Subject: Robot arm for loading press brakes

Hello,

We build handling equipment and sell it from a catalogue to small sheet metal shops. Their operators stand all day feeding small blanks into press brakes. We want a six-axis robot arm with a suction gripper to take this over, and expect to sell 3,000 a year.

The arm must carry 7 kg, gripper included, with the load's centre up to 140 mm in front of the tool flange. It must reach 911 mm from its upright axis to the wrist centre. The three main axes should manage 250 degrees a second, the next two 450 and the last 900. The base must turn through at least 300 degrees, and the gripper half a turn each way. Blanks must meet the back stops within 0.5 mm.

Blanks start at 100 x 60 mm. They weigh up to 3 kg lying flat, and up to 1.5 kg dry when held on edge. If power or air fails, neither arm nor blank may drop. If the control fails, the main axes must not run on past their range. The arm must remember its position through a six-week shutdown.

Two people lift it onto the stand, so 35 kg at most with gripper. No link may be wider than 300 mm. Shops are oily and get hosed down: the arm needs IP67.

It bolts to our stand by four M10 on a 155 mm square. The flange follows ISO 9409-1-31.5-4-M5. Our control cabinet drives the motors at 200 V, supplies 24 V, and allows 500 W on average; its cable ends in a size 10 B connector. Air comes at 5 bar in 4 mm tube.

We are a machine builder with casting and machining shops. We don't cut gears or build motors, and we assemble by hand.

Regards,
Product manager, handling equipment

# The design

**What the brief loads**

The worst static case is the arm stretched out level. The load's centre then lies 0.22 m beyond the wrist centre: 80 mm to the flange plus 140. I estimate the links at 10 kg for the upper arm, 3 for the elbow, 2.5 for the forearm and 1 for the wrist. The worst dynamic case is the base swinging that stretched arm.

**1. Dividing 911 mm between two links**

J2 stands 50 mm ahead of J1, the upper arm is 440 long, and the forearm is 420 with its axis 35 above J3. Reach is 50 + 440 + √(420² + 35²) = 911 mm. A long upper arm with a short forearm would reach as far, but couldn't fold back as close to its own base. A small shop would then have to stack its blanks farther off.

**2. Reducers without play**

Gears are bought in any case. A planetary reducer with 3 arc minutes of play moves the wrist 911 × 0.00087 = 0.8 mm at J1 alone, which misses the 0.5 mm. I choose strain wave units with a crossed roller bearing at the output. They also give ratios of 30 to 100 in one stage.

**3. Keeping the motors inside 300 mm**

The J2 motor is 87 mm long. On the outside of the shoulder it would end 119 + 87 = 206 mm from the middle, and the arm would be 331 wide. It goes inside the upper arm's 160 mm barrel, in line with its reducer, and the shoulder holds the barrel between two cheeks. Total width is 250 mm.

In line with J3, a motor would stand about 56 mm out of the fork. It sits 160 mm lower instead and drives by belt.

**4. A slim wrist**

A J6 motor on the wrist would add 74 mm behind J5 and 0.5 kg at the far end. I put the J5 and J6 motors in the forearm. J6 is driven by a belt, a cross shaft and a bought mitre pair, so the wrist housing is 41.5 mm wide at J5 and 59 at its neck. The price is that J5 also turns the J6 drive, and the controller must add 30/26 of J5's angle to that motor.

**5. Torque and speed at each axis**

| Axis | Motor, W | Ratio | Needed, N m | Rated / peak, N m | Degrees a second |
|---|---|---|---|---|---|
| J1 | 600 | 80 | acceleration only | 99 / 250 | 370 |
| J2 | 750 | 100 | 134 | 170 / 400 | 288 |
| J3 | 400 | 80 | 57 | 76 / 170 | 410 |
| J4 | 150 | 62.5 | 15.5 | 17 / 40 | 550 |
| J5 | 150 | 65 | 15.5 | 17 / 34 | 545 |
| J6 | 150 | 34.6 | depends on offset | 9.4 / 18 | 1000 |

- J2: the load gives 7 × 9.81 × 1.08 = 74 N m and the links about 60.
- J3: 7 × 9.81 × 0.64 = 44 N m, and about 13 for the links.
- J4 and J5: 7 × 9.81 × 0.22 = 15.1 N m, and 0.4 for the wrist.
- J6 alone would carry 7 kg up to 9.4 / (7 × 9.81) = 0.137 m off its axis. With the load 140 mm ahead of the flange, J4 and J5 allow about 0.10 m.
- J1: the stretched arm has an inertia of roughly 13 kg m², so 250 N m brings it to full speed in about a third of a second.

The motors run at 4,800 to 5,900 rpm at these speeds, within their 6,000. J2's motor could give 310 degrees a second, but its reducer would then turn at 5,170 rpm, above the 4,800 usual for its size in grease, so the controller holds J2 to 288. Each motor has a brake. At J2 it holds 2.4 × 100 = 240 N m against 134, and at J3 1.3 × 80 = 104 against 57. J4's and J5's hold at least 0.5 × 62.5 = 31 against 15.5.

The J1 reducer's bearing takes 580 N m of tilt, against about 150 at rest. When J2 swings the upright arm with its 400 N m peak, it also pushes the shoulder back with about 480 N. That tilts the bearing with 400 + 480 × 0.16 = 477 N m and the foot with 400 + 480 × 0.33 = 558. Across the foot's diagonal, the most loaded foot bolt then pulls about 558 / 0.219 = 2.5 kN.

**6. Hollow links that two people can lift**

Iron has over two and a half times the density of aluminium. The links' eight main pieces are A356 aluminium, cast in permanent dies with sand cores, with walls of about 4 to 5 mm. Pressure die casting can't draw its cores out of these closed shapes. It does suit the thin open covers.

The upper arm and the shoulder are each split, and their harness sides bolt on with dowels. Unsplit, the barrel couldn't enter between the cheeks, nor the elbow the fork, because each reducer's hub stands over 20 mm out into its neighbour. As a closed box of 138 × 108 × 4, the arm's waist sees about 6 MPa at 400 N m. The fork above it is open under its covers and is the softer place.

**7. Leads that turn with the joints**

An outside harness would snag on the brake and need sealing at every link. Mine runs inside: through a tube of at least 25 mm bore in the hollow J1 reducer, lined stubs of 40 mm bore at J2 and J3, and a polished tube through J4. J1's motor stands beside its axis and drives by belt, which leaves the middle free. In the elbow, sheet and tube guards keep the harness off belt and shaft. Only the gripper's supply runs outside, mostly in a hose held by a bracket with two clips.

**8. Sealing**

Each joint has at least one lip seal, and each reducer's mounting face has an O-ring. Cover gaskets are 1.5 mm thick and squeezed to 1.15. The screws clamp metal stops (plastic on the battery lid), so the squeeze doesn't depend on the fitter's hand.

**9. When control or supply fails**

At J1 a steel dog on the reducer meets a steel block in the base at 171 degrees. The peak of 250 N m bends the teeth with 140 MPa. J2 and J3 end on rubber pads. Four AA cells keep the encoders counting: 2,500 mAh / 0.3 mA is about 11 months.

**10. Gripping a small blank**

Five cups of 22 mm cover 74 × 52 mm, inside the smallest blank. With 20 mm lips and 85 kPa they pull 5 × 314 mm² × 0.085 = 134 N. At 0.5 g and a safety factor of 2, 3 kg lying flat needs 88 N. On edge, with friction of 0.5, they hold about 2.3 kg. Oil can bring friction down to 0.1, where plain cups hold only 0.45 kg, so these have ribs inside the lip, made for oiled sheet. A check valve at the ejector keeps the vacuum when air or power fails.

**Making**

- Links: gravity die cast, seats and faces milled, painted.
- Covers: pressure die cast A380, rim and stops milled in one set-up. Battery lid: moulded ABS.
- Plates and brackets: laser cut, then tapped or milled where needed. The belt guard is also bent.
- Shafts, stubs and tool flange: turned 42CrMo4, ground where bearings run.
- Pulleys: turned 6061, grooves milled, keyways broached, so no gear cutting.
- Gaskets and pads: die cut nitrile.
- Gripper body, stem and cup bar: sawn aluminium section, drilled and tapped.
- Bought: motors, reducers, belts, bearings, seals, mitre gears, valves, cups and connectors. Motors and reducers are short or high-torque versions built to order.

**Assembly and service**

1. Bolt the J1 reducer and stop dog under the shoulder and lower them into the base. Fit belt and motor from below.
2. Put the J2 and J3 drives into the upper arm. Slide it into the left cheek and bolt the J2 hub to that cheek.
3. Add the elbow and J4 drive, then the forearm. Its hub screws are driven through the nose, which is then capped.
4. Build the wrist, put it into its fork, and add the J5 and J6 motors and belts.
5. Close the arm and shoulder with their harness sides, draw in the leads, and fit guards and covers.
6. Fit gripper and hose, then set each axis's zero at its marks. One of J6's marks is on the gripper's adapter.

Belt motors slide 3 mm to tension their belts. The cells are changed through a lid on the base with the controller on; otherwise the position is lost. Changing the J2 motor means drawing back the harness and taking off the right cheek and the arm's harness side, which is what the narrow layout costs. The brake comes out with the motor, so the arm must first hang from a hoist by eyebolts in the elbow.

**Check against the brief**

- 7 kg at 140 mm: met on the estimated link masses, closest at J4 and J5 with 15.5 of 17 N m, of which only 0.4 is estimated; motor heating to be tested.
- Reach: met, 911 mm.
- Speeds: met, 288, 545 and 1000 at the slowest axis of each group.
- Turning: met at the gripper, 200 degrees each way, where the hose sets the limit. The base turns 340 now, but only 340 − 2 × 20 = 300 once its stop yields. That leaves nothing to spare and must be checked on the new stop. The gripper also shortens J3's and J5's travel.
- 0.5 mm at the back stops: to be tested.
- Blanks: size met; both weights met by calculation for blanks gripped at their middle. Gripping off-centre is to be tested. Oiled sheet on edge is the weak spot: a heavy one can slide off and fall. The manual limits it to 0.45 kg, which plain cups hold, until a test of the ribbed ones sets their own limit. Oiled, 1.5 kg would take friction of 1.5 × 14.7 × 2 / 134 = 0.33, but the brief asks for that weight only dry. Lying flat, an oiled blank can slide off too when the arm swings: with friction of 0.1 and the same safety factor, 3 kg bears only 0.1 × (134 / (2 × 3) − 9.81) = 1.25 m/s² sideways. The manual limits it to that until the ribbed cups are tested.
- No drop: arm at rest met by its brakes; how long the vacuum lasts is to be tested. The moving arm is open. Swinging down level at full speed it has about 145 J, and J2's brake only 240 − 134 = 106 N m to spare, so it could sink some 60 degrees more. J1's brake slows the load at about 13 m/s², which would slide an oiled blank off. The cabinet must therefore slow the arm on stored energy before the brakes close; this has to be worked out and asked of the buyer.
- End stops: missed. J1 is sized for drive torque alone, not for running into its stop at full speed. At J1 the arm then brings 13 × 6.46² / 2 = 271 J, far too much for dog and block to stop within a degree: the stop must yield over 20 degrees and be sized for full speed with the motor still driving, which adds up to 250 × 0.349 = 87 J. That makes (271 + 87) / 0.349 = about 1,030 N m on average, four times what the teeth are sized for, so the yielding part, the teeth and their seats all have to be worked out anew. J2's and J3's pads must be sized for full speed too, which may cost travel. Running into each new stop at full speed is then to be tested.
- Six-week memory: met.
- Mass: not shown yet. Target weights give 28.2 kg, but a piece-by-piece estimate gives about 32 kg, close under the 35, so the first arm must be weighed and its castings lightened if it is over.
- Width: met, 250 mm.
- IP67 and 500 W average: to be tested.
- Stand, flange, connector and air: met, with four 11 mm holes on a 155 mm square, four M5 on a 31.5 mm circle, a 10 B housing and a 4 mm push-in inlet.
- No gear cutting, hand assembly: met.
- 3,000 a year: the dies suit that number; casting and machining hours are still to be worked out.

The model that follows still has the rigid J1 stop and the present pads. I won't release it until both are settled.

design.py (build123d, millimetres) builds the pieces and their assembly, and ends with product, the parts list, where each made piece names the folder of its shop programs. Its other words: bodies: what moves as one, the first standing still; joins: how the copies of a body hold; joints: a tree, each at 0 in the pose drawn; couples: gears, screws, belts and cables; cables: drawn only; order: each copy with the way it comes from, and how far; show: about six seconds of the product at work; stands: false if it is held, hung or bolted down; mounted: what a wall, door or bench holds; yearly: how many are made in a year; spec: the ratings, loads, sizes and flows of such a product; drives: what moves each axis; tools: tool points with their payload. Part 1 of 6:

FILE: design.py
"""Six-axis industrial robot arm, 7 kg at 911 mm, with a suction gripper for sheet metal.

Links are drawn with X forward, Y up and Z toward the robot's right. The J2, J3 and J5 reducers lie on its left (-Z),
the harness and the J6 belt on its right.
"""
from collections import namedtuple
from functools import cache
from math import acos, atan2, cos, degrees, hypot, pi, radians, sin, sqrt, tan

from build123d import *


# ---- Axes
J2_AHEAD, J2_HIGH, ARM_LENGTH, J4_ABOVE, FOREARM_LENGTH, FLANGE_OUT = 50, 330, 440, 35, 420, 80
J5_POSE = -90
GAP = 1  # between links that turn on each other

# ---- Walls, draft, stock and fits
WALL, COVER_WALL, DRAFT, STOCK, LEAD_IN = 4, 2.2, 1, 1, 0.5
EDGE_BREAK = 0.3  # round the milled faces and open rims of the cast links; it is cut, and left off the solids
GASKET, GASKET_GAP = 1.5, 1.15  # free and squeezed, 40 Shore A
COVER_STOPS, RIM_STOCK = {3: 5.4, 4: 7}, 0.4  # a cover's screws clamp a stop each, not the gasket; rim and stops are milled in one set-up
PLATE_RIM, PLATE_REBATE = 14, 10  # the base's plates seat on metal; their gaskets lie in a rebate inside the screws
SLIP, TIGHT, HUB_PLAY = 0.04, 0.012, 0.024  # off a pilot, off a pressed hub, onto a keyed bore
# Of each ball bearing one ring is pressed and the other slides
RING_FIT, JOURNAL_PLAY = 0.015, 0.02  # thin-section bearings: off the seat in aluminium, off the ground journal
LARGE_RING_FIT = 0.03  # M7 for 6808 and 6810; like the small rings they go in with retaining compound, which holds them when the seat is warm
JOURNAL_FIT, RING_PLAY, END_PLAY = 0.004, 0.01, 0.05  # 688 with C3 clearance: onto the ground journal, onto the seat, along the pair
PITCH = {3: 0.5, 4: 0.7, 5: 0.8, 6: 1, 8: 1.25, 12: 1, 16: 1.5}
CLEARANCE = {3: 3.4, 4: 4.5, 5: 5.5, 6: 6.6, 8: 9}
HEAD = {3: 5.5, 4: 7, 5: 8.5, 6: 10, 8: 13}
KEY = {3: 2.5, 4: 3, 5: 4, 6: 5, 8: 6}
DOWEL_D, DOWEL_LENGTH, DOWEL_SLOT, PIN_FIT = 5, 10, (5.02, 1.5), 0.02  # the last comes off a hole that a pin is pressed into
FLANGE_PIN, PIN_SLOT_DEEP = (DOWEL_D, 16), 5.3  # the pin clocks the gripper's adapter in a radial slot, whose floor shuts it in
CLIP_ARM, CLIP_THICK, WASHER, NUT = 7.5, 3.8, (4.3, 12, 1.6), (3, 5.5, 2.4)
HUB_WASHERS = {6: (6.4, 12, 1.6), 8: (8.4, 16, 1.6)}  # ISO 7089, 300 HV
TENSION, BELT_PLAY, FLANGE_FLARE = 3, 1, (2, 0.35)  # travel in a motor's slots; a belt's side play; a pulley's flange: how high, and how far it falls away
SHAFT_KEYS, THIN_WALL_KEY, KEY_TOP_PLAY = {2: (8, 1.2), 3: (8, 1.6), 5: (12, 3)}, 1.1, 0.2  # DIN 6885 A, square: length and depth in the shaft; that depth in a tube
SHOULDER_STEP, END_GAP, SHIM = 2, 0.3, (8.1, 10, 1)  # a shaft's shoulder over its seat; its end behind the hub's face
END_SCREWS = {3: (6, 11, 1), 5: (12, 20, 1.5)}  # length, and diameter and thickness of the captive washer
CIRCLIP = (42.5, 52, 1.75)  # DIN 471, 45
MARK_WIDE, MARK_LONG = 2.1, 5  # the zero marks, a pair across each joint

# ---- Base
FOOT, FOOT_HIGH, FOOT_CORNER, FOOT_HOLES, FOOT_HOLE_D = 190, 15, 14, 155, 11
FOOT_SEAT, FOOT_RELIEF, FOOT_ROUND = 20, 1.5, 5  # the spot faces run out into a cast vee and the milled edges into a cast round, so they leave no sharp rim
BASE_HIGH, BASE_R_LOW, BASE_R = 172, 89, 84
BOX_BACK, BOX_WIDE, BOX_HIGH = -118, 110, 150
PAD_SIDE, PAD_WIDE, PAD_HIGH, NAME_PAD = -92, 102, 142, (66, 91, 96)
DECK_LOW, DECK_TOP, DECK_HOLE = 130, 142.5, 72
HATCH, HATCH_DEEP = [(0, 0, 80), (-93, 33, 18), (-93, -33, 18)], 8.5
PANEL_MID, PANEL_SIZE, PANEL_ROUND = 78, (132, 102), 6
SOCKET_SIDE, SOCKET_CUTOUT, SOCKET_SCREWS = 18, (66, 35), (83, 32)  # size 10 B bulkhead housing
AIR_INLET, EARTH_STUD, VENT, EARTH_BOSS = (48, -28), (108, -28), (78, -28), (-92, 121, 29)
LID_MID, LID_SIZE, LID_HIGH, LID_PITCH, CELL_BOX, CELL_STEP = 80, (86, 112), 8, 40, (56, 66, 16), 15
BOARD_SIZE, BOARD_HOLES, BOARD_THICK, BOARD_POST = (46, 52), (38, 44), 1.6, 8
BASE_RUN, CLIP_POST, LUG = [(-88, 65, 42), (56, 65, 42)], 26, (13, 1.3)
# The J1 stop: a dog under four screws of the reducer's ring meets a block that is let into the deck. Both are quenched and tempered;
# the drive's 250 N m bend their teeth with 140 MPa and press on the pocket with 46 MPa. At zero the dog stands behind the relief plug, its tooth to one side.
STOP_ANGLE, STOP_AT, STOP_PLATE, STOP_CLEAR, RELIEF_HIGH = 15, 171, 15.88, 0.7, 159
STOP_BLOCK, STOP_DOG = (60, 72, 14), (58.5, 70.5, 45)  # inner and outer radius, half angle; the dog passes the J1 seal's lip
STOP_BLOCK_HIGH, STOP_TOOTH, STOP_PLAY, STOP_FLOOR, STOP_DOG_HIGH, STOP_DOG_MIDDLE = 7.6, 8, 0.2, 8, 8, 24
STOP_SLEEVE = (2, 0.15)  # its wall, and its stretch a side
BOARD_PLUGS, BOARD_PLUG_HIGH = [(0, 14), (0, -14)], 7  # two poles at 2.0 for the cells, three at 2.5 for the encoders: neither fits the other

# ---- Shoulder
FLARE = [(0, BASE_HIGH, 0), (BASE_R, BASE_HIGH, 0), (BASE_R, 183, 20), (220, 412, 0), (0, 412, 0)]
CHEEK = [(J2_AHEAD, J2_HIGH, 76), (-47, 160, 42), (46, 165, 42), (140, 222, -62)]
CHEEK_DRAFT, CHEEK_IN, CHEEK_LEFT, CHEEK_RIGHT, SHOULDER_HALF = 2, 81, -119, 98, 125
CROWN, CROWN_ROUND = (13, 19), 14  # the bevel round cheek and cover: deep, wide
SADDLE, SADDLE_ROUND = [(-140, 208, 0), (22, 250, 30), (149, 102, 0), (149, 440, 0), (-140, 440, 0)], 14
SADDLE_BUFFER, SADDLE_BUFFERS_FROM = (20, 40, 3), (88, 80)  # the J2 stops, along the saddle's two slopes
CHEEK_SPLIT, CHEEK_LEDGE, LEDGE_GAP, SHOULDER_FLOOR, CHEEK_BOSS = 70, 190, 0.4, 192, (19, 93)
CHEEK_WINDOW, CHEEK_RUN = (0, 224, 28, 22), [(0, 224, 104), (49, 320, 104)]
CHEEK_CORE_END, CHEEK_CORE_SLANT = 42, 22  # the left cheek is solid round J2: its hollow ends this far below the axis, on a slant
HARNESS_D, FORK_HARNESS_D, WRIST_HARNESS_D = 16, 14, 13  # the bundle as its clips and its sleeve squeeze it
COUPLER, COUPLER_SPOT, COUPLER_WAYS = (28, 25, 14), (54, 266, 52), 14  # where the J2 motor's leads plug in: size; x, y, angle; pitch
SHOULDER_COVER = [(J2_AHEAD, J2_HIGH, 72), (8, 263, 54)]
CAP_R, CAP_SCREW_R, CAP_POCKET = 48, 42, (72, 9)

# ---- Upper arm, from J2
BARREL_R, BARREL_HALF, BARREL_BLEND = 74.5, 80, 8
ARM_SIDE = [(0, 0, 70), (489, 290, -450), (0, ARM_LENGTH, 59.5), (329, 250, 400)]
ARM_FRONT = [(-80, 69, 0), (150, 69, 190), (229, 102, 110), (510, 102, 0)]
ARM_ROUND, ARM_SPLIT, FORK_IN, FORK_OUT = 26, 38, 58, 81
COVER_KINK, COVER_RAMP, KINK_LEDGE = 246, 28, 3.5
CROTCH = [(-110, 275, 0), (-1, 341, 0), (12, 341, 0), (17, 331, 0), (110, 331, 0), (110, 520, 0), (-110, 520, 0)]  # low enough for the elbow cover to pass
SCOOP_AT, SCOOP_LEAN, SCOOP_R = (22, 315), 14, 120
J3_MOTOR_BACK, J3_MOTOR_FACE, J3_MOTOR_WALL, J3_WEB = -13, -54, 8, 7
BUFFER_SIZE, BUFFER_FROM, CROTCH_BUFFER, CROTCH_BUFFER_FROM = (30, 60, 5), 72, (11, 60, 7), 5.5  # the J3 stops; all buffers are 80 Shore A
FORK_RUN = [(-12, 310, 80), (-6, 438, 80)]  # the harness under the right cover

# ---- Elbow, from J3. Rows: x, bottom, top, half width, lower and upper corner radius
ELBOW_R, ELBOW_HALF, ELBOW_BACK, NECK_END = 55.5, 57, -56, 171
ELBOW_ROWS = [(-59, -51, 69, 52, 22, 38), (-28, -53, 78, 53, 19, 43), (0, -53, 80, 53, 17, 44), (29, -50, 80, 53, 16, 43), (57, -38, 80, 52, 18, 39),
              (86, -18, 80, 51, 19, 32), (115, -11, 80, 50, 17, 23), (143, -10, 80, 50, 14, 15), (174, -10, 80, 50, 12, 12)]
J4_MARK_R = ELBOW_ROWS[-1][2] - J4_ABOVE
DOME_HIGH, DOME_DRAFT, DOME_ROUND = 22, 18, 15
J4_PLATE_FACE, J4_LUG, J4_BEARING_LUGS, J4_MOTOR_LUGS = -28, 9, [(50, -21), (50, 21)], [(-40, -14), (-40, 14)]
SHAFT_GUARD, GUARD_COLLAR, GUARD_RECESS, GUARD_END_GAP = (32.93, 34.93), (32.8, 9), (35.4, 2.5), 0.5  # a 1 3/8 inch tube round the J4 drive shaft
BELT_GUARD_SIDE, BELT_GUARD_BACK, BELT_GUARD_SPAN, BELT_GUARD_REACH, BELT_GUARD_SLOT = 25.6, -56.4, (-32, 56), -8, 22
BELT_GUARD_FOOT, FOOT_EDGE, ELBOW_CLIP_AT = [(2, 35.5), (12, 35.5)], 5, -45.5
ELBOW_PORT, ELBOW_PORT_SEAT = (61, 25), -50.5  # a thread for the user's fittings, closed by a screw
EYE_SEATS, EYE_SEAT_D, EYE_SEAT_HIGH, EYE_THREAD = (20, 66), 21, 78.8, (8, 14)  # for two DIN 580 eyebolts, either side of the centre of mass

# ---- Forearm and wrist, from J5
FOREARM_ROOT = NECK_END + GAP - FOREARM_LENGTH
FOREARM_SIDE, FOREARM_HALF, FOREARM_ROUND, FOREARM_END_WALL = [(0, 0, 41), (-300, 0, 46)], 46, (52, 14), 9
FOREARM_COVER = [(0, 0, 37.5), (-241, 35.5, 6), (-241, -35.5, 6)]
FOREARM_PANEL, COVER_STEP, PANEL_TOP = [(0, 0, 29), (-196, 18, 14), (-196, -18, 14)], 52, 57
WRIST_FORK, WRIST_RELIEF, WRIST_WEB, HUB_PAD = 27, 31, 6, (59, 1)  # the J5 hub's seat stands proud of the cast ear
NOSE_CAP, NOSE_CAP_SEAT = (47, 7), -66  # it closes the driver's way to the J4 hub screws
NOSE = [(60, -60, 0), (60, 60, 0), (-84, 60, 0), (-42, 0, 25), (-84, -60, 0)]
MOTOR_SEAT, MOTOR_LUGS = 34, (28, 56)
TOP_PAD, TOP_PAD_HIGH, TOOL_SOCKET_AT, VALVE_AT = (-168, 120, 46), 46, (-158, -4), -204
WRIST_R, WRIST_LEFT, WRIST_RIGHT, WRIST_NECK_R, WRIST_NECK_END, GEAR_ROOM = 40, -15.5, 26, 29.5, 47, [(0, -9, 0), (26, -9, 4), (33, 0, 4), (33, 15, 4), (0, 15, 0)]
GREASE_PLUGS = [(0, 38.5, -5), (37, 28, 0)]
HOSE_D, HOSE_AT, HOSE_BOSSES, HOSE_CLIPS = 11, -42, [(-17, -21), (-17, 21)], [0, 24]  # the upper clip leaves the hose its bend radius

# ---- Bought drive units, each about its own Z with its mounting face at 0.
# Motors are short versions and reducers high-torque versions, built to order on the standard flanges and gear sizes
Motor = namedtuple("Motor", "frame corners pilot circle screw shaft seat out stator brake encoder rotor watts brake_nm grams")
MOTOR_750 = Motor(80, 104, 70, 90, 5, 16, 13, 34, 52, 20, 15, 50, 750, 2.4, 2400)
MOTOR_600 = Motor(60, 80, 50, 70, 4, 14, 7, 20, 58, 19, 14, 38, 600, 1.9, 1600)
MOTOR_400 = Motor(60, 80, 50, 70, 4, 14, 22, 35, 50, 19, 14, 36, 400, 1.3, 1300)
MOTOR_150 = Motor(40, 54, 30, 46, 4, 8, 7, 16, 44, 17, 13, 23, 150, 0.5, 500)
MOTOR_150_LONG = MOTOR_150._replace(seat=10, out=19)
MOTOR_PILOT = 2.5
PLUG_D = 9  # of the encoders and the small motors: it passes the J4 tube beside four leads
MITRE_TEETH, MITRE_MODULE, MITRE_FACE, MITRE_TOE, MITRE_BACK, MITRE_HUB, MITRE_KEY = 20, 1, 4.5, 7.8, 20, 16, 2  # toe and back from the cone's tip
# Reducers with an input shaft of their own carry it in sealed bearings, which are left off
Gear = namedtuple("Gear", "size ratio flange thick body front pilot back hub face circle screws screw hub_circle hub_screws hub_screw shaft bore out grams")
GEAR_1 = Gear(32, 50, 142, 22, 142, 22, 0, 0, 115, 42, 131, 12, 5, 98, 8, 6, 45, 35, 78, 2900)  # full-length hat: 99 N m rated, 281 peak, 580 in tilt
GEAR_2 = Gear(32, 100, 138, 14, 110, 43, 113, 10, 84, 46, 125, 12, 6, 55, 8, 8, 28, 16, 14, 2200)  # cup: 178, 433
GEAR_3 = Gear(25, 80, 107, 10, 85, 31, 72, 7, 66, 34, 96, 8, 5, 44, 8, 6, 14, 0, 22, 1100)  # cup: 82, 178
GEAR_4 = Gear(20, 50, 80, 7.5, 80, 7.5, 62, 28, 60, 16, 71, 8, 3, 36, 8, 4, 28, 21, 38, 780)  # cup: 33, 73, 124 in tilt
GEAR_5 = Gear(17, 80, 74, 12.5, 74, 12.5, 0, 0, 57, 13, 67.5, 8, 3, 48.5, 8, 3, 14, 8, 10, 360)  # flat: 19, 37
GEAR_6 = Gear(17, 30, 60, 24.5, 60, 24.5, 40, 2, 40, 25, 53, 12, 3, 31.5, 6, 3, 8, 0, WRIST_NECK_END - MITRE_TOE, 370)  # cup: 11, 20
Pulley = namedtuple("Pulley", "teeth pitch bore")
Tooth = namedtuple("Tooth", "line root deep tip wide belt key")  # pitch line over the tips; groove radius, depth and tip radius; pulley and belt width
TOOTH, FLANK, BELT_THICK = {5: Tooth(0.57, 1.6, 2.16, 0.5, 13, 9, 5), 3: Tooth(0.38, 0.9, 1.28, 0.3, 9, 6, 3)}, 7, 1.2  # ISO 13050 H5M and H3M
PULLEY_40, PULLEY_25 = Pulley(40, 5, GEAR_1.shaft), Pulley(25, 5, MOTOR_400.shaft)
PULLEY_40_HOLLOW, PULLEY_32, PULLEY_30, PULLEY_26 = Pulley(40, 3, 25), Pulley(32, 3, 8), Pulley(30, 3, 8), Pulley(26, 3, 8)
J1_SPAN, J3_SPAN, J4_SPAN, J5_SPAN, J6_SPAN = 60, 160, 48, 99, 153  # belts of 285, 445, 204, 285 and 390
BEARING_6810, BEARING_6808, BEARING_6705, BEARING_688 = (50, 65, 7), (40, 52, 7), (25, 32, 4), (8, 16, 5)
BEARING_R1634 = (19.05, 25.4, 3.97)
# Lip seals of thin section, moulded to order. Castings that bolt face to face, and the J5 bearing housing, get liquid gasket
SEAL_1, SEAL_2, SEAL_3, SEAL_4, SEAL_STUB, SEAL_5 = (142, 156, 7), (110, 125, 7), (85, 100, 7), (60, 80, 5), (50, 65, 5), (40, 47, 4)
UNIT_SEALS, SEAL_5_LIP = {GEAR_5: (57, 61, 3), GEAR_6: (40, 46, 3)}, (43, 1.5)
O_RING_CORD, O_RING_GROOVE, O_RINGS = 1, (1.35, 0.78), {GEAR_1: 109, GEAR_2: 76, GEAR_3: 59, GEAR_4: 52, GEAR_5: 53}
FLANGE_O_RINGS = {GEAR_1: 120, GEAR_2: 114, GEAR_3: 103, GEAR_4: 63, GEAR_5: 60, GEAR_6: 43}  # in the mounting face of each reducer
RIM_O_RING, RIM_O_RING_AT = 140, 6.5  # round the J1 reducer's pilot, between the weather and its grease way
STUB_O_RING, WRIST_O_RING, PILOT_O_RING, ADAPTER_O_RING, MOTOR_O_RING = 51, 36, 23, 80, 71
MOTOR_SEAL, TUBE_SEAL = (18, 30, 7), (19, 25, 4)  # they keep the grease in, on the J2 motor's shaft and on the J4 guide tube
GREASE_WAY, GREASE_SUMP = 3, 3.5

# ---- Made drive parts
J1_GEAR_AT, J2_GEAR_AT, J3_GEAR_AT, J4_GEAR_AT, J5_GEAR_AT = 182, -56, -68, 158, -14
J1_MOTOR_FACE, J1_POSTS, J1_POST_D, J3_BELT, J4_BELT, WRIST_BELT = 101.15, (38, 90), 22, -77, -39, 42
SHEET, PLATE, TAPPED_PLATE, MOTOR_PLATE, BEARING_PLATE = 1.9, 3.04, 4.76, 6.35, 7.94
ADAPTER_D, ADAPTER_THICK, ADAPTER_CIRCLE = 112, 10, 100
STUB_BORE, STUB_FLANGE, STUB_THICK, STUB_CIRCLE, STUB_WEB, STUB_SEAT = 44, 72, 4, 61, 8, 12.5
STUB_LINER, TUBE_LINER = (40, STUB_BORE, 28, 52, 2), (15, 17.05, 9, 19, 1)  # flanged bushes: bore, outside, length, flange, its thickness
WRIST_STUB_LENGTH, WRIST_STUB_PILOT, WRIST_STUB_CIRCLE = 15, (22, 5), 30.5
WRIST_STUB_COLLAR, J5_BEARING_SEAT = (43, 1), 32.7  # the collar shuts the 6808 in, and leaves it 0.3 to float
WRIST_STUB_NOSE = (38.4, 20)  # small end and angle of the cone that opens the J5 seal's lip; its end face still covers the O-ring
INPUT_FLANGE, INPUT_PILOT, INPUT_ENDS = (55, 4), 42, (-8.5, 8)
J1_TUBE, J1_TUBE_FLANGE, J1_TUBE_LENGTH, J4_TUBE = (28, 32), (42, 2), 84, (TUBE_LINER[1], 19)  # the last from 3/4 inch tube with a wall of 1, before its hard chrome
J4_TUBE_ENDS, J4_TUBE_TAPER, PULLEY_HUB = (-55, 179.5), (0.4, 2), 4.5
J4_SHAFT_D, J4_SOCKET, SOCKET_FIT = 26.9, 12, 0.05
FLANGE_D, FLANGE_BORE, FLANGE_CIRCLE, FLANGE_PLAY = 40, 20, 31.5, 0.02  # ISO 9409-1-31.5-4-M5; the last comes off the pilot, for h8

# ---- Gripper, from the flange's face, with the axes of the product
GRIP_ADAPTER, GRIP_BODY, GRIP_PLATE, GRIP_STEM, CUP_BAR = (67, 73, 12.7), (66, 72, 36), (78, 72, 9.53), (50, 20, 132), (70, 44.45, 14.29)
GRIP_SCREWS, GRIP_BORE, STEM_SCREWS = (48, 56), 42, 26
CUPS, CUP_D, CUP_HIGH = [(-26, -15), (0, -15), (26, -15), (-13, 15), (13, 15)], 22, 26
EJECTOR_D, EJECTOR_LENGTH, EJECTOR_AHEAD, EJECTOR_LUG = 15, 112, -20, 66
SWITCH_BORE, ELBOW_NECK, FITTING_LENGTH, CHECK_VALVE = (7, 19), 2, 16, (9, 20)
BODY_DOWELS, STEM_DOWELS = [(12, 29), (-12, -29)], [(20.5, 5), (-20.5, -5)]
STEM_FOOT, STEM_FOOT_SCREWS, SPARE_PORTS = (40, 15), 19, 30
NIPPLE_TIP = 15.5
# The sheet sensor's plunger stands proud of the cups' lips, switches as they touch, and gives way until they are folded right up
SENSOR_XY, SENSOR_BARREL, SENSOR_PLUNGER, SENSOR_PROUD, SENSOR_TRAVEL = (12, -2.5), (8, 17.5), (5, 6.5, 2), 1.5, 9.5


# ======== Sketches and features that many pieces share

def side(z):
    return Plane.XY.offset(z)


def level(y):
    return Plane((0, y, 0), x_dir=(1, 0, 0), z_dir=(0, 1, 0))


def across(x):
    return Plane.YZ.offset(x)


def on(plane, u=0, v=0, way=1):
    """A place on a plane, its Z along the plane's normal or (way -1) against it."""
    return plane.location * Pos(u, v) * Rot(0 if way > 0 else 180, 0, 0)


def axis_of(place):
    return Plane(place).z_dir


def polar(r, angle):
    return r * cos(radians(angle)), r * sin(radians(angle))


def ring_of(d, count, first=0, about=(0, 0)):
    return [tuple(a + b for a, b in zip(about, polar(d / 2, first + 360 * k / count))) for k in range(count)]


def corners_of(size, about=(0, 0)):
    return [(about[0] + i * size[0] / 2, about[1] + j * size[1] / 2) for i, j in ((1, 1), (-1, 1), (-1, -1), (1, -1))]


def wrapped(circles, inset=0):
    """The outline that runs anticlockwise round circles (x, y, r) on their tangents; a negative r is a hollow."""
    circles = [(x, y, r - inset) for x, y, r in circles]
    pairs = list(zip(circles, circles[1:] + circles[:1]))
    normals = [degrees(atan2(b[1] - a[1], b[0] - a[0]) - acos((a[2] - b[2]) / hypot(b[0] - a[0], b[1] - a[1]))) for a, b in pairs]
    at = lambda c, angle: Vector(c[0], c[1]) + Vector(polar(c[2], angle))
    with BuildSketch() as sketch:
        with BuildLine():
            for k, (a, b) in enumerate(pairs):
                turn = (normals[k] - normals[k - 1]) % 360 - (360 if a[2] < 0 else 0)
                ThreePointArc(at(a, normals[k - 1]), at(a, normals[k - 1] + turn / 2), at(a, normals[k]))
                Line(at(a, normals[k]), at(b, normals[k]))
        make_face()
    return upward(sketch.face())


def rounded(corners, inset=0):
    """An anticlockwise polygon with a radius at each corner (x, y, r)."""
    points, runs = [Vector(x, y) for x, y, _ in corners], []
    for k, (point, (_, _, r)) in enumerate(zip(points, corners)):
        come, go = (point - points[k - 1]).normalized(), (points[(k + 1) % len(points)] - point).normalized()
        half = atan2(come.cross(go).Z, come.dot(go)) / 2
        inward = Vector(0, 0, 1).cross(come + go).normalized()
        point, r = point + inward * (inset / cos(half)), r and (r if half > 0 else -r) - inset
        runs.append([point - come * r * tan(half), point + inward * r * (1 / cos(half) - 1), point + go * r * tan(half)] if r else [point])
    with BuildSketch() as sketch:
        with BuildLine():
            for k, run in enumerate(runs):
                Line(runs[k - 1][-1], run[0])
                if len(run) > 1:
                    ThreePointArc(*run)
        make_face()
    return upward(sketch.face())


def upward(face):
    return face if face.normal_at().Z > 0 else -face


def oblong(x, y, wide, high, r=0):
    return rounded([(u, v, r) for u, v in corners_of((wide, high), (x, y))])


def tongue(r):
    return wrapped([(0, 0, r), (16, 0, r + 0.5)])


def disc(x, y, d):
    with BuildSketch() as sketch:
        with Locations((x, y)):
            Circle(d / 2)
    return sketch.face()


def pierced(face, openings):
    with BuildSketch() as sketch:
        add(face)
        for opening in openings:
            add(opening, mode=Mode.SUBTRACT)
    return upward(sketch.face())


def bow(inner, outer, half):
    """Part of a ring about the origin, either side of X, with round ends."""
    with BuildSketch() as sketch:
        with BuildLine() as middle:
            CenterArc((0, 0), (inner + outer) / 2, -half, 2 * half)
        SlotArc(middle.edge(), outer - inner)
    return upward(sketch.face())


def prism(face, plane, length, taper=0):
    with BuildPart() as part:
        extrude(plane * (face if length > 0 else -face), abs(length), taper=taper)
    return part.part


def revolved(face, plane=Plane.XZ):
    """A half section (r, height), turned about its upright."""
    with BuildPart() as part:
        revolve(plane * face, Axis(plane.origin, plane.y_dir))
    return part.part


def turned(profile):
    points = [p for k, p in enumerate(profile) if p != profile[k - 1]]
    with BuildPart() as part:
        with BuildSketch(Plane.XZ):
            with BuildLine():
                Polyline(*points, close=True)
            make_face()
        revolve(axis=Axis.Z)
    return part.part


def tube(bore, d, z0, z1):
    return turned([(bore / 2, z0), (d / 2, z0), (d / 2, z1), (bore / 2, z1)])


def broken(profile, size=LEAD_IN):
    """An anticlockwise half section with its outer corners chamfered."""
    points, out = [Vector(p) for p in profile], []
    for k, p in enumerate(points):
        come, go = p - points[k - 1], points[(k + 1) % len(points)] - p
        cut = p.X > 0 and come.cross(go).Z > 0 and min(come.length, go.length) > 2 * size
        out += [p - come.normalized() * size, p + go.normalized() * size] if cut else [p]
    return [(round(p.X, 4), round(p.Y, 4)) for p in out]


def shaped(*bodies, less=(), within=()):
    """Bodies joined, trimmed to others, and cut."""
    with BuildPart() as part:
        for body in bodies:
            add(body)
        for body in within:
            add(body, mode=Mode.INTERSECT)
        for body in less:
            add(body, mode=Mode.SUBTRACT)
    return part.part


def crowned(face, high, taper, edge, bevel=None):
    """A drafted extrusion up from z = 0 whose top edge is rounded, or bevelled (deep, wide) and then rounded."""
    with BuildPart() as part:
        extrude(face, high, taper=taper)
        top = part.faces().sort_by(Axis.Z)[-1]
        if bevel:
            chamfer(top.edges(), bevel[1], bevel[0], reference=top)
            fillet([e for e in part.edges() if abs((e @ 0).Z - (e @ 0.5).Z) < 1e-4 and 1 < (e @ 0).Z < high - 1], edge)
        else:
            fillet(top.edges(), edge)
    return part.part


# Machined features. Each has a place whose Z points out of the metal, toward the tool.
Facing = namedtuple("Facing", "place region high")
Seat = namedtuple("Seat", "place steps")  # steps: (diameter, depth, whether it is a fit); a DEEP fit lies behind another wall and has no lead-in
Drilling = namedtuple("Drilling", "place d depth kind blind")  # kind: drill, flat, ream or tap
Undercut = namedtuple("Undercut", "place d high way_in")  # a round face that is wider than the way in to it
Teeth = namedtuple("Teeth", "place gap r count high")
Keyway = namedtuple("Keyway", "place wide to high")  # through a hub
Rim = namedtuple("Rim", "place region high")  # a cover's sealing face, round the stops that stand on it
DEEP = "deep"


def facing(plane, region, way=1, high=5):
    return Facing(on(plane, way=way), region if way > 0 else upward(Rot(180, 0, 0) * region), high)


def pilot_of(hole):
    """Diameter and depth of the drill that makes or starts a hole."""
    if hole.kind == "tap":
        return round(hole.d - PITCH[hole.d] + 0.01, 1), hole.depth + (3 * PITCH[hole.d] if hole.blind else 0.5)
    if hole.kind == "ream":
        return round(hole.d - 0.2, 1) if hole.d < 13 else int(2 * hole.d) / 2, hole.depth + 1
    return hole.d, hole.depth + (0 if hole.blind else 0.5)


@cache
def hole_body(d, depth, kind, blind):
    pilot, deep = pilot_of(Drilling(None, d, depth, kind, blind))
    full = depth if blind else deep
    point = 0 if kind == "flat" else pilot / 2 / tan(radians(70))
    return turned([(0, 0.2), (0, -deep - point), (pilot / 2, -deep), (pilot / 2, -full), (d / 2, -full), (d / 2, 0.2)])


def seat_body(seat, stock=0, over=2):
    """What a stepped bore takes away; with stock, the core that casts it."""
    profile, top = [(0, over)], 0
    for d, depth, fit in seat.steps:
        lead, r = LEAD_IN * (fit is True and not stock), d / 2 - stock
        profile += [(r + lead, over if not top else stock - top)] + [(r + lead, -top), (r, -top - lead)] * bool(lead) + [(r, stock - depth)]
        top = depth
    return seat.place * turned(profile + [(0, stock - top)])


def machine(features):
    """Cuts faces, seats and holes in the part that is being built."""
    for f in features:
        if isinstance(f, (Facing, Rim)):
            add(f.place * prism(f.region, Plane.XY, f.high), mode=Mode.SUBTRACT)
        elif isinstance(f, Seat):
            add(seat_body(f), mode=Mode.SUBTRACT)
        elif isinstance(f, Undercut):
            add(f.place * tube(0, f.d, 0, f.high), mode=Mode.SUBTRACT)
        elif isinstance(f, Teeth):
            gap = prism(f.gap, Plane.XY, f.high)
            add([f.place * Rot(0, 0, 360 * k / f.count) * gap for k in range(f.count)], mode=Mode.SUBTRACT)
        elif isinstance(f, Keyway):
            add(f.place * prism(oblong(f.to / 2, 0, f.to, f.wide), Plane.XY, f.high), mode=Mode.SUBTRACT)
    for kind in ("flat", "drill", "ream", "tap"):
        if holes := [f.place * hole_body(*f[1:]) for f in features if isinstance(f, Drilling) and f.kind == kind]:
            add(holes, mode=Mode.SUBTRACT)


def seen_from(place, features):
    return [f._replace(place=place.inverse() * f.place) for f in features]


OVER = Rot(180, 0, 0)


class Screws:
    """A screwed joint: points on its face, whose Z is toward the heads; grip is the thickness that they clamp."""

    def __init__(self, plane, points, size, length, grip, way=1, washer=0):
        plane = plane if isinstance(plane, Plane) else Plane(plane)
        self.spots, self.points, self.size, self.length, self.grip = points, [p[:2] for p in points], size, length, grip
        self.places = [on(plane, p[0], p[1], way) * Rot(0, 0, way * p[2] if len(p) > 2 else 0) for p in points]
        self.seats = [p * Pos(0, 0, grip) for p in self.places]
        self.heads = [p * Pos(0, 0, washer) for p in self.seats]
        self.thread = round(length - grip - washer + 2 * PITCH[size], 1)

    def tapped(self, through=0):
        return [Drilling(p, self.size, through or self.thread, "tap", not through) for p in self.places]

    def tapped_from_behind(self, through):
        return [Drilling(p * Pos(0, 0, -through) * OVER, self.size, through, "tap", False) for p in self.places]

    def clear(self, from_face=False, more=0):
        return [Drilling(p * OVER if from_face else h, CLEARANCE[self.size], self.grip + more, "drill", False) for p, h in zip(self.places, self.seats)]

    def sunk(self, depth, play=1):
        return [Drilling(h * Pos(0, 0, depth), HEAD[self.size] + play, depth, "flat", True) for h in self.seats]

    def bosses(self, z0=None, z1=STOCK + 1, r=None, tie=0):
        """Metal round the screws, drawn out by tie toward the wall that they stand at."""
        r, z0 = r or self.size + 1.5, -self.thread - 3 * PITCH[self.size] - 3.5 if z0 is None else z0
        return [p * prism(wrapped([(0, 0, r), (tie, 0, r + 1)]) if tie else disc(0, 0, 2 * r), side(z0), z1 - z0) for p in self.places]


def along_rim(face, inset, near):
    """Points (x, y, outward angle) that stand inset from an outline, next to the given ones."""
    spots = []
    for point in map(Vector, near):
        edge = face.outer_wire().closest_points(point)[0]
        out = (edge - point).normalized()
        spots.append((round(edge.X - inset * out.X, 1), round(edge.Y - inset * out.Y, 1), degrees(atan2(out.Y, out.X))))
    return spots


def dowel_holes(plane, points, way):
    """Two reamed holes where the dowels are pressed in (way 1); a hole and a slot in the piece that goes onto them."""
    deep, (first, second) = DOWEL_LENGTH / 2 + 0.5, map(Vector, points)
    holes = [Drilling(on(plane, *p, way), DOWEL_D - way * PIN_FIT, deep, "ream", True) for p in points]
    ends = [first + (second - first).normalized() * (k * DOWEL_SLOT[1] / 2) for k in (-1, 1)]
    return holes if way > 0 else [facing(plane.offset(deep), wrapped([(p.X, p.Y, DOWEL_SLOT[0] / 2) for p in ends]), way, deep + STOCK), holes[1]]


def zero_mark(plane, way, r, angle, about=(0, 0)):
    """A notch in the rim of a joint's face, which looks along (way 1) or against the plane's normal."""
    ends = [Vector(about) + Vector(polar(reach, angle)) for reach in (r, r + 3)]
    return facing(plane.offset(-way * MARK_LONG), wrapped([(p.X, p.Y, MARK_WIDE / 2) for p in ends]), way, MARK_LONG + STOCK)


def grease_port(place, deep, spot=3):
    return [Drilling(place * Pos(0, 0, spot), 10, spot, "flat", True), Drilling(place, 5, 6.5, "tap", True), Drilling(place, GREASE_WAY, deep, "drill", False)]


def key_size(d):
    return 3 if d < 10 else 5


def key_at(d, end, way, size, deep=None):
    """The floor of a key's slot on the +X side of a shaft, under a hub whose outer face lies at end and looks that way along Z."""
    long, usual = SHAFT_KEYS[size]
    return on(across(d / 2 - (deep or usual)), 0, end - way * (long + 1) / 2) * Rot(0, 0, 90 * way)


def key_slot(place, size, run_out=0):
    reach = (SHAFT_KEYS[size][0] - size) / 2
    return Facing(place, wrapped([(-reach, 0, size / 2), (reach + run_out, 0, size / 2)]), size)


def keyed_end(d, end, way=1, key=None):
    """The slot for a hub's key and the thread for its end screw."""
    size, key = key_size(d), key or key_size(d)
    return [key_slot(key_at(d, end, way, key), key, key), Drilling(on(side(end - way * END_GAP), way=way), size, END_SCREWS[size][0], "tap", True)]


# ======== Where the links and the drive units stand

BASE = SHOULDER = Plane((0, 0, 0), x_dir=(0, -1, 0), z_dir=(-1, 0, 0)).location
ARM = SHOULDER * Pos(J2_AHEAD, J2_HIGH)
ELBOW = ARM * Pos(0, ARM_LENGTH)
FOREARM = ELBOW * Pos(FOREARM_LENGTH, J4_ABOVE)
WRIST = FOREARM * Rot(0, 0, J5_POSE)
TOOL = Pos((WRIST * Pos(FLANGE_OUT, 0)).position)

J2, J3 = (J2_AHEAD, J2_HIGH), (0, ARM_LENGTH)
J3_MOTOR_XY = (J3_MOTOR_BACK, ARM_LENGTH - sqrt(J3_SPAN ** 2 - J3_MOTOR_BACK ** 2))
J1_GEAR, J1_MOTOR = on(level(J1_GEAR_AT), way=-1), on(level(J1_MOTOR_FACE), -J1_SPAN, 0)
J2_GEAR = on(side(J2_GEAR_AT), way=-1)
J2_MOTOR = J2_GEAR * Pos(0, 0, -GEAR_2.back - ADAPTER_THICK) * Rot(0, 0, -90)
J3_GEAR, J3_MOTOR = on(side(J3_GEAR_AT), *J3), on(side(J3_MOTOR_FACE), *J3_MOTOR_XY, -1) * Rot(0, 0, 90)
J4_GEAR, J4_MOTOR = on(across(J4_GEAR_AT), J4_ABOVE, 0), on(across(J4_PLATE_FACE), J4_ABOVE - J4_SPAN, 0, -1) * Rot(0, 0, -90)
J5_GEAR, J5_MOTOR = on(side(J5_GEAR_AT), way=-1), on(side(-MOTOR_SEAT), -J5_SPAN, 0, -1) * Rot(0, 0, 90)
J6_GEAR, J6_MOTOR = on(across(WRIST_NECK_END)), on(side(MOTOR_SEAT), -J6_SPAN, 0) * Rot(0, 0, -90)
J2_STUB, J3_STUB = on(side(CHEEK_IN + STUB_WEB), *J2), on(side(FORK_IN + STUB_WEB), *J3)
J5_INPUT, WRIST_STUB = on(side(-WRIST_FORK - WRIST_WEB), way=-1), on(side(WRIST_RIGHT))
FLANGE = J6_GEAR * Pos(0, 0, GEAR_6.face)
FLANGE_THICK = FLANGE_OUT - WRIST_NECK_END - GEAR_6.face
J4_PLATE_AT, J4_BEARING_FACE = on(across(J4_PLATE_FACE), way=-1), J4_PLATE_FACE - GUARD_RECESS[1]
BELT_GUARD_AT = on(side(BELT_GUARD_SIDE)) * Rot(0, 0, 90)
HATCH_AT, PANEL_AT, LID_AT = on(level(HATCH_DEEP), way=-1), on(across(BOX_BACK), PANEL_MID, 0, -1), on(side(PAD_SIDE), 0, LID_MID, -1)
PANEL_FACE = BOX_BACK - TAPPED_PLATE
BOARD_AT = LID_AT * Pos(0, 0, -CELL_BOX[2] - BOARD_POST) * OVER
CAP_AT, SHOULDER_COVER_AT, DOME_AT = on(side(CHEEK_LEFT), *J2, -1), on(side(CHEEK_RIGHT)), on(across(ELBOW_BACK), way=-1)
FOREARM_COVERS_AT = [on(side(way * FOREARM_HALF), way=way) for way in (1, -1)]
IN_REBATE = Pos(0, 0, -GASKET_GAP)
GRIP_BODY_TOP = -GRIP_ADAPTER[2] / 2
GRIP_PLATE_TOP = GRIP_BODY_TOP - GRIP_BODY[2]
STEM_TOP = GRIP_PLATE_TOP - GRIP_PLATE[2]
CUP_BAR_TOP = STEM_TOP - GRIP_STEM[2]
COUPLER_AT = on(side(CHEEK_IN + 12), *COUPLER_SPOT[:2]) * Rot(0, 0, COUPLER_SPOT[2])
STOP_DOG_AT = J1_GEAR * Pos(0, 0, GEAR_1.thick) * Rot(0, 0, STOP_ANGLE + 180)
STOP_BLOCK_AT = J1_GEAR * Pos(0, 0, GEAR_1.thick + STOP_DOG_HIGH + STOP_CLEAR + STOP_PLATE) * Rot(0, 0, STOP_ANGLE) * OVER
SENSOR_AT = on(side(CUP_BAR_TOP - CUP_BAR[2]), *SENSOR_XY, -1)
# Grease goes in through the skirt (J1), under the round cap (J2), under the left arm cover (J3) and through the neck (J4)
J1_GREASE, J2_GREASE = on(side(3 - BASE_R), 17, J1_GEAR_AT - 3, -1), CAP_AT * Pos(0, 0, -CAP_POCKET[1])
J3_GREASE, J4_GREASE = J3_GEAR * on(side(-GEAR_3.back - 3), 0, 27, -1), on(side(1 - ELBOW_ROWS[-1][3]), J4_GEAR_AT + 3.5, J4_ABOVE, -1)
# The old grease comes out behind the base (J1), beside the way in (J2), across the axis from it (J3) and under the neck (J4)
J1_RELIEF, J2_RELIEF = on(across(0.5 - BASE_R), RELIEF_HIGH, 0, -1), J2_GREASE * Pos(-12, 0)
J3_RELIEF, J4_RELIEF = J3_GEAR * on(side(-GEAR_3.back - 6), 0, -30.5, -1), on(level(ELBOW_ROWS[-1][1] + 1), J4_GEAR_AT + 3.5, 23, -1)


def elbow_section(row, inset=0):
    _, low, top, half, r_low, r_top = row
    fall = half * tan(radians(DRAFT))
    return rounded([(low, 0, 0), (low + fall, -half, r_low), (top - fall, -half, r_top), (top, 0, 0), (top - fall, half, r_top), (low + fall, half, r_low)], inset)


# ======== Screwed joints

def ring_screws(place, g, length, grip, behind=False, points=None):
    return Screws(place, points or ring_of(g.circle, g.screws), g.screw, length, grip, -1 if behind else 1)


def hub_screws(place, g, length, grip, first=22.5, points=None, washer=0):
    """The screws of a reducer's hub, and between two of them the dowel that clocks it."""
    face = place * Pos(0, 0, g.face)
    joint = Screws(face, points or ring_of(g.hub_circle, g.hub_screws, first), g.hub_screw, length, grip, washer=washer)
    joint.dowel_spot = Rot(0, 0, first - 22.5) * Pos(g.hub_circle / 2, 0)
    joint.dowel = face * joint.dowel_spot
    joint.dowel_hole = Drilling(joint.dowel * OVER, DOWEL_D - PIN_FIT, grip + 3, "ream", False)
    return joint


def motor_screws(place, m, length, grip):
    return Screws(place, ring_of(m.circle, 4, 45), m.screw, length, grip)


def clip_screw(run, share, d):
    """The screw of a clip that holds the harness part of the way along a straight run."""
    start, end = map(Vector, run)
    angle = degrees(atan2(start.X - end.X, end.Y - start.Y))
    spot = start + (end - start) * share + Vector(polar(d / 2 + CLIP_ARM, angle))
    return Screws(side(start.Z - d / 2 - 2), [(round(spot.X, 1), round(spot.Y, 1), angle)], 3, 8, CLIP_THICK)


def front_of(y):
    return Plane.XZ.offset(-y)


HATCH_SCREWS = Screws(HATCH_AT, along_rim(wrapped(HATCH), 6, [(x, way * y) for x, y in ((67, 26), (33, 64), (-17, 70), (-58, 54), (-95, 41), (-104, 16))
                                                              for way in (1, -1)]), 4, 10, PLATE)
PANEL_SCREWS = Screws(PANEL_AT, [(i * (PANEL_SIZE[0] / 2 - 6), j * (PANEL_SIZE[1] / 2 - 6)) for i in (1, 0, -1) for j in (1, 0, -1) if i or j], 4, 12, TAPPED_PLATE)
SOCKET_AT = on(across(PANEL_FACE), PANEL_MID, SOCKET_SIDE, -1)
CONNECTOR_SCREWS = Screws(SOCKET_AT, corners_of(SOCKET_SCREWS), 4, 10, 5)
PANEL_EARTH, BASE_EARTH, CHEEK_EARTH = (Screws(face, [spot], 4, 6, LUG[1], way) for face, spot, way in (
    (across(PANEL_FACE + TAPPED_PLATE), (*EARTH_STUD, 150), 1), (across(EARTH_BOSS[0]), (*EARTH_BOSS[1:], 270), -1), (side(CHEEK_IN + 12), (-17, 268, 270), 1)))
ARM_EARTH, ELBOW_EARTH, FOREARM_EARTH = (Screws(face, [spot], 4, 6, LUG[1], way) for face, spot, way in (
    (side(FORK_IN + 12), (20, 372, 250), 1), (across(J4_PLATE_FACE), (-30, 36, 0), -1), (side(22), (-192, -29, 180), 1)))
BASE_CLIP = Screws(level(J1_MOTOR_FACE), [(-23, HARNESS_D / 2 + CLIP_ARM - BASE_RUN[0][2], 90)], 3, 35, CLIP_POST + CLIP_THICK, -1)
LID_SCREWS = Screws(LID_AT, along_rim(oblong(0, 0, *LID_SIZE, 10), 6, corners_of((LID_SIZE[0] - 12, LID_PITCH)) + corners_of((LID_PITCH, LID_SIZE[1] - 12))), 4, 10, 3)
CELL_BOX_SCREWS = Screws(LID_AT, ring_of(CELL_BOX[1] + 14, 2, 90), 3, 8, 2)
BOARD_SCREWS = Screws(BOARD_AT, corners_of(BOARD_HOLES), 3, 8, BOARD_THICK)
J1_STATIONS = {polar(GEAR_1.circle / 2, a): abs(a - STOP_ANGLE - 180) <= STOP_DOG[2] for a in range(0, 360, 360 // GEAR_1.screws)}  # true under the dog
J1_RING = ring_screws(J1_GEAR, GEAR_1, 30, GEAR_1.thick, points=[p for p, dog in J1_STATIONS.items() if not dog])
DOG_SCREWS = ring_screws(J1_GEAR, GEAR_1, 35, GEAR_1.thick + STOP_DOG_HIGH - GEAR_1.screw, points=[p for p, dog in J1_STATIONS.items() if dog])
STOP_SCREWS = Screws(STOP_BLOCK_AT, [polar(sum(STOP_BLOCK[:2]) / 2, way * STOP_BLOCK[2]) for way in (1, -1)], 5, 10, STOP_BLOCK_HIGH - 5)
J1_HUB = hub_screws(J1_GEAR, GEAR_1, 20, 9, 0)
J1_MOTOR_SCREWS = motor_screws(J1_MOTOR, MOTOR_600, 10, 3.5)
J1_PLATE_SCREWS = Screws(level(DECK_LOW), corners_of(J1_POSTS), 5, 35, DECK_LOW - J1_MOTOR_FACE, -1)

J2_RING = ring_screws(J2_GEAR, GEAR_2, 25, GEAR_2.thick, points=[(*polar(GEAR_2.circle / 2, a), a) for a in range(0, 360, 360 // GEAR_2.screws)])
J2_HUB = hub_screws(Pos(*J2) * J2_GEAR, GEAR_2, 20, 8, washer=HUB_WASHERS[8][2])
J2_MOTOR_SCREWS = motor_screws(J2_MOTOR, MOTOR_750, 12, 4.5)
ADAPTER_SCREWS = Screws(J2_GEAR * Pos(0, 0, -GEAR_2.back), ring_of(ADAPTER_CIRCLE, 4), 5, 16, ADAPTER_THICK, -1)
CAP_SCREWS = Screws(CAP_AT, [(*polar(CAP_SCREW_R, a), a) for a in range(30, 360, 60)], 3, 8, 3)
CHEEK_SCREWS = Screws(side(CHEEK_SPLIT), [(-40, 203), (40, 203)], 6, 16, 6)
CHEEK_INNER_SCREWS, CHEEK_MIDDLE_SCREW = Screws(side(CHEEK_SPLIT), [(23, 236)], 6, 25, 14), Screws(side(CHEEK_SPLIT), [(0, 201, 270)], 6, 25, 16)
CHEEK_CLIP, FORK_CLIP = clip_screw(CHEEK_RUN[::-1], 0.6, HARNESS_D), clip_screw(FORK_RUN, 0.25, FORK_HARNESS_D)
COUPLER_SCREWS = Screws(COUPLER_AT, ring_of(16, 2), 3, 16, 11)
CHEEK_DOWELS = [(-20, 200), (20, 200)]
J2_STUB_SCREWS, J3_STUB_SCREWS = (Screws(p, ring_of(STUB_CIRCLE, 4, 45), 4, 10, STUB_THICK) for p in (J2_STUB, J3_STUB))
SHOULDER_COVER_SCREWS = Screws(SHOULDER_COVER_AT, along_rim(wrapped(SHOULDER_COVER), 6, [(18, 384), (104, 364), (-36, 264), (84, 276), (30, 222)]), 4, 10, 3.5)

ARM_SCREWS = Screws(side(ARM_SPLIT), along_rim(wrapped(ARM_SIDE), 10, [(44, 110), (34, 203), (-60, 110), (-60, 203), (-60, 285)])
                    + [(*polar(64, a), a) for a in (215, 325)], 5, 20, 10)
ARM_DOWELS = [(-63, 156), (0, -66)]
J3_RING, J3_HUB = ring_screws(J3_GEAR, GEAR_3, 14, J3_WEB, True), hub_screws(on(side(J3_GEAR_AT)), GEAR_3, 16, 5.5, washer=HUB_WASHERS[6][2])
J3_MOTOR_SCREWS = motor_screws(J3_MOTOR, MOTOR_400, 16, J3_MOTOR_WALL + WASHER[2])
ARM_COVER_SPOTS = along_rim(wrapped(ARM_SIDE), 8, [(22, 484), (38, 379), (30, 278), (-46, 460), (-56, 379), (-62, 262)])
ARM_COVER_SCREWS = {way: Screws(side(way * FORK_OUT), ARM_COVER_SPOTS, 4, 10, 3.5, way) for way in (1, -1)}

J4_RING = ring_screws(J4_GEAR, GEAR_4, 10, 4, points=ring_of(GEAR_4.circle, GEAR_4.screws, 22.5))
J4_HUB = hub_screws(on(across(J4_GEAR_AT - FOREARM_LENGTH)), GEAR_4, 16, 7)
J4_MOTOR_SCREWS = motor_screws(J4_MOTOR, MOTOR_150, 12, TAPPED_PLATE)
J4_PLATE_SCREWS = Screws(across(J4_PLATE_FACE), [(*p, 180) for p in J4_MOTOR_LUGS], 5, 14, TAPPED_PLATE, -1)
J4_BEARING_SCREWS = Screws(across(J4_PLATE_FACE), J4_BEARING_LUGS, 5, 16, BEARING_PLATE, -1)
BELT_GUARD_SCREWS = Screws(across(J4_PLATE_FACE - BEARING_PLATE), BELT_GUARD_FOOT, 3, 8, SHEET, -1)

ELBOW_CLIP = Screws(side(BELT_GUARD_SIDE + SHEET), [(ELBOW_CLIP_AT, J4_ABOVE - WRIST_HARNESS_D / 2 - CLIP_ARM, -90)], 3, 10, CLIP_THICK)
ELBOW_PORT_SCREW = Screws(side(ELBOW_PORT_SEAT), [ELBOW_PORT], 6, 8, 0, -1)
DOME_SCREWS = Screws(DOME_AT, along_rim(elbow_section(ELBOW_ROWS[0]), 5.5, [(54, 36), (54, -36), (-39, 41), (-39, -41)]), 3, 8, 3)

J5_RING, J5_HUB = ring_screws(J5_GEAR, GEAR_5, 16, 9, points=ring_of(GEAR_5.circle, GEAR_5.screws, 22.5)), hub_screws(J5_GEAR, GEAR_5, 16,
        WRIST_WEB + INPUT_FLANGE[1])
J5_MOTOR_SCREWS, J6_MOTOR_SCREWS = (motor_screws(p, MOTOR_150, 10, PLATE) for p in (J5_MOTOR, J6_MOTOR))
J5_PLATE_SCREWS, J6_PLATE_SCREWS = (Screws(p, [(u, v, 0 if u > 0 else 180) for u, v in corners_of(MOTOR_LUGS[::-1])], 3, 10, PLATE) for p in (J5_MOTOR, J6_MOTOR))
FOREARM_COVER_SPOTS = along_rim(wrapped(FOREARM_COVER), 5, [(30, 0)] + [(x, way * y) for x, y in ((-8, 30), (-126, 30), (-243, 37.5)) for way in (1, -1)])
FOREARM_COVER_SCREWS = [Screws(p, FOREARM_COVER_SPOTS, 3, 8, 3) for p in FOREARM_COVERS_AT]
VALVE, VALVE_SIZE, VALVE_WALL, VALVE_GASKET = on(level(TOP_PAD_HIGH), VALVE_AT, 0), (36, 40, 20), 7, (3, 2.4)
VALVE_DEEP = VALVE_WALL + VALVE_GASKET[1]
VALVE_SCREWS, VALVE_PORTS = Screws(VALVE * Pos(0, 0, -VALVE_DEEP), [(-11, -12), (-11, 12), (12, 0)], 4, 16, VALVE_DEEP), [(7, -12), (7, 12)]
BRACKET_SCREWS = Screws(side(PANEL_TOP), HOSE_BOSSES, 4, 10, TAPPED_PLATE)
CLIP_SCREWS = Screws(side(PANEL_TOP + TAPPED_PLATE), [(HOSE_AT + HOSE_D / 2 + CLIP_ARM, y) for y in HOSE_CLIPS], 3, 8, CLIP_THICK)
WRIST_STUB_SCREWS = Screws(WRIST_STUB, ring_of(WRIST_STUB_CIRCLE, 4, 45), 3, 16, 10)
J6_RING = ring_screws(J6_GEAR, GEAR_6, 25, 19.5, points=[polar(GEAR_6.circle / 2, a) for a in range(0, 360, 360 // GEAR_6.screws) if a % 90])
J6_HUB = hub_screws(TOOL.inverse() * WRIST * J6_GEAR, GEAR_6, 10, 4.5, points=[polar(GEAR_6.hub_circle / 2, a + b) for a in (90, 180, 270) for b in (-14, 14)])

TOOL_SCREWS = Screws(Plane.XY, ring_of(FLANGE_CIRCLE, 4, 45), 5, 12, -GRIP_BODY_TOP, -1)
GRIP_TOP_SCREWS = Screws(side(GRIP_BODY_TOP), corners_of(GRIP_SCREWS), 6, 20, GRIP_ADAPTER[2])
GRIP_PLATE_SCREWS = Screws(side(GRIP_PLATE_TOP), corners_of(GRIP_SCREWS), 5, 20, GRIP_PLATE[2], -1)
STEM_TOP_SCREWS = Screws(side(STEM_TOP), ring_of(STEM_SCREWS, 2), 6, 20, GRIP_PLATE[2])
CUP_BAR_SCREWS = Screws(side(CUP_BAR_TOP), ring_of(STEM_SCREWS, 2), 6, 20, 7.5, -1)
EJECTOR_SCREWS = Screws(front_of(-GRIP_STEM[1] / 2), [(x, STEM_TOP - EJECTOR_LUG) for x in (-12, 12)], 3, 10, 4)
SWITCH_SCREWS = [Screws(face, [(u, STEM_TOP - down)], 3, 16, 11) for face, u, down in ((front_of(-GRIP_STEM[1] / 2), -20, 50), (across(GRIP_STEM[0] / 2), 4, 72))]
FOOT_SCREWS = Screws(front_of(-GRIP_STEM[1] / 2), ring_of(STEM_FOOT_SCREWS, 2, 0, (0, CUP_BAR_TOP + STEM_FOOT[1] / 2)), 3, 8, PLATE)
SENSOR_SCREWS = Screws(side(CUP_BAR_TOP - CUP_BAR[2]), ring_of(7, 2), 3, 10, 5, -1)
GUARD_SCREW = Screws(front_of(-GRIP_PLATE[1] / 2), [(0, GRIP_PLATE_TOP - GRIP_PLATE[2] / 2)], 4, 10, PLATE)


# ======== Castings: the outside as cast, then the cores and what is machined

Casting = namedtuple("Casting", "outside cores features")
EVERYWHERE = oblong(0, 0, 1400, 1400)


def beyond(plane, way=1):
    return prism(EVERYWHERE, plane, way * 700)


def panel_outline(inset):
    return oblong(0, 0, *(s - 2 * inset for s in PANEL_SIZE), PANEL_ROUND + PLATE_RIM - inset)
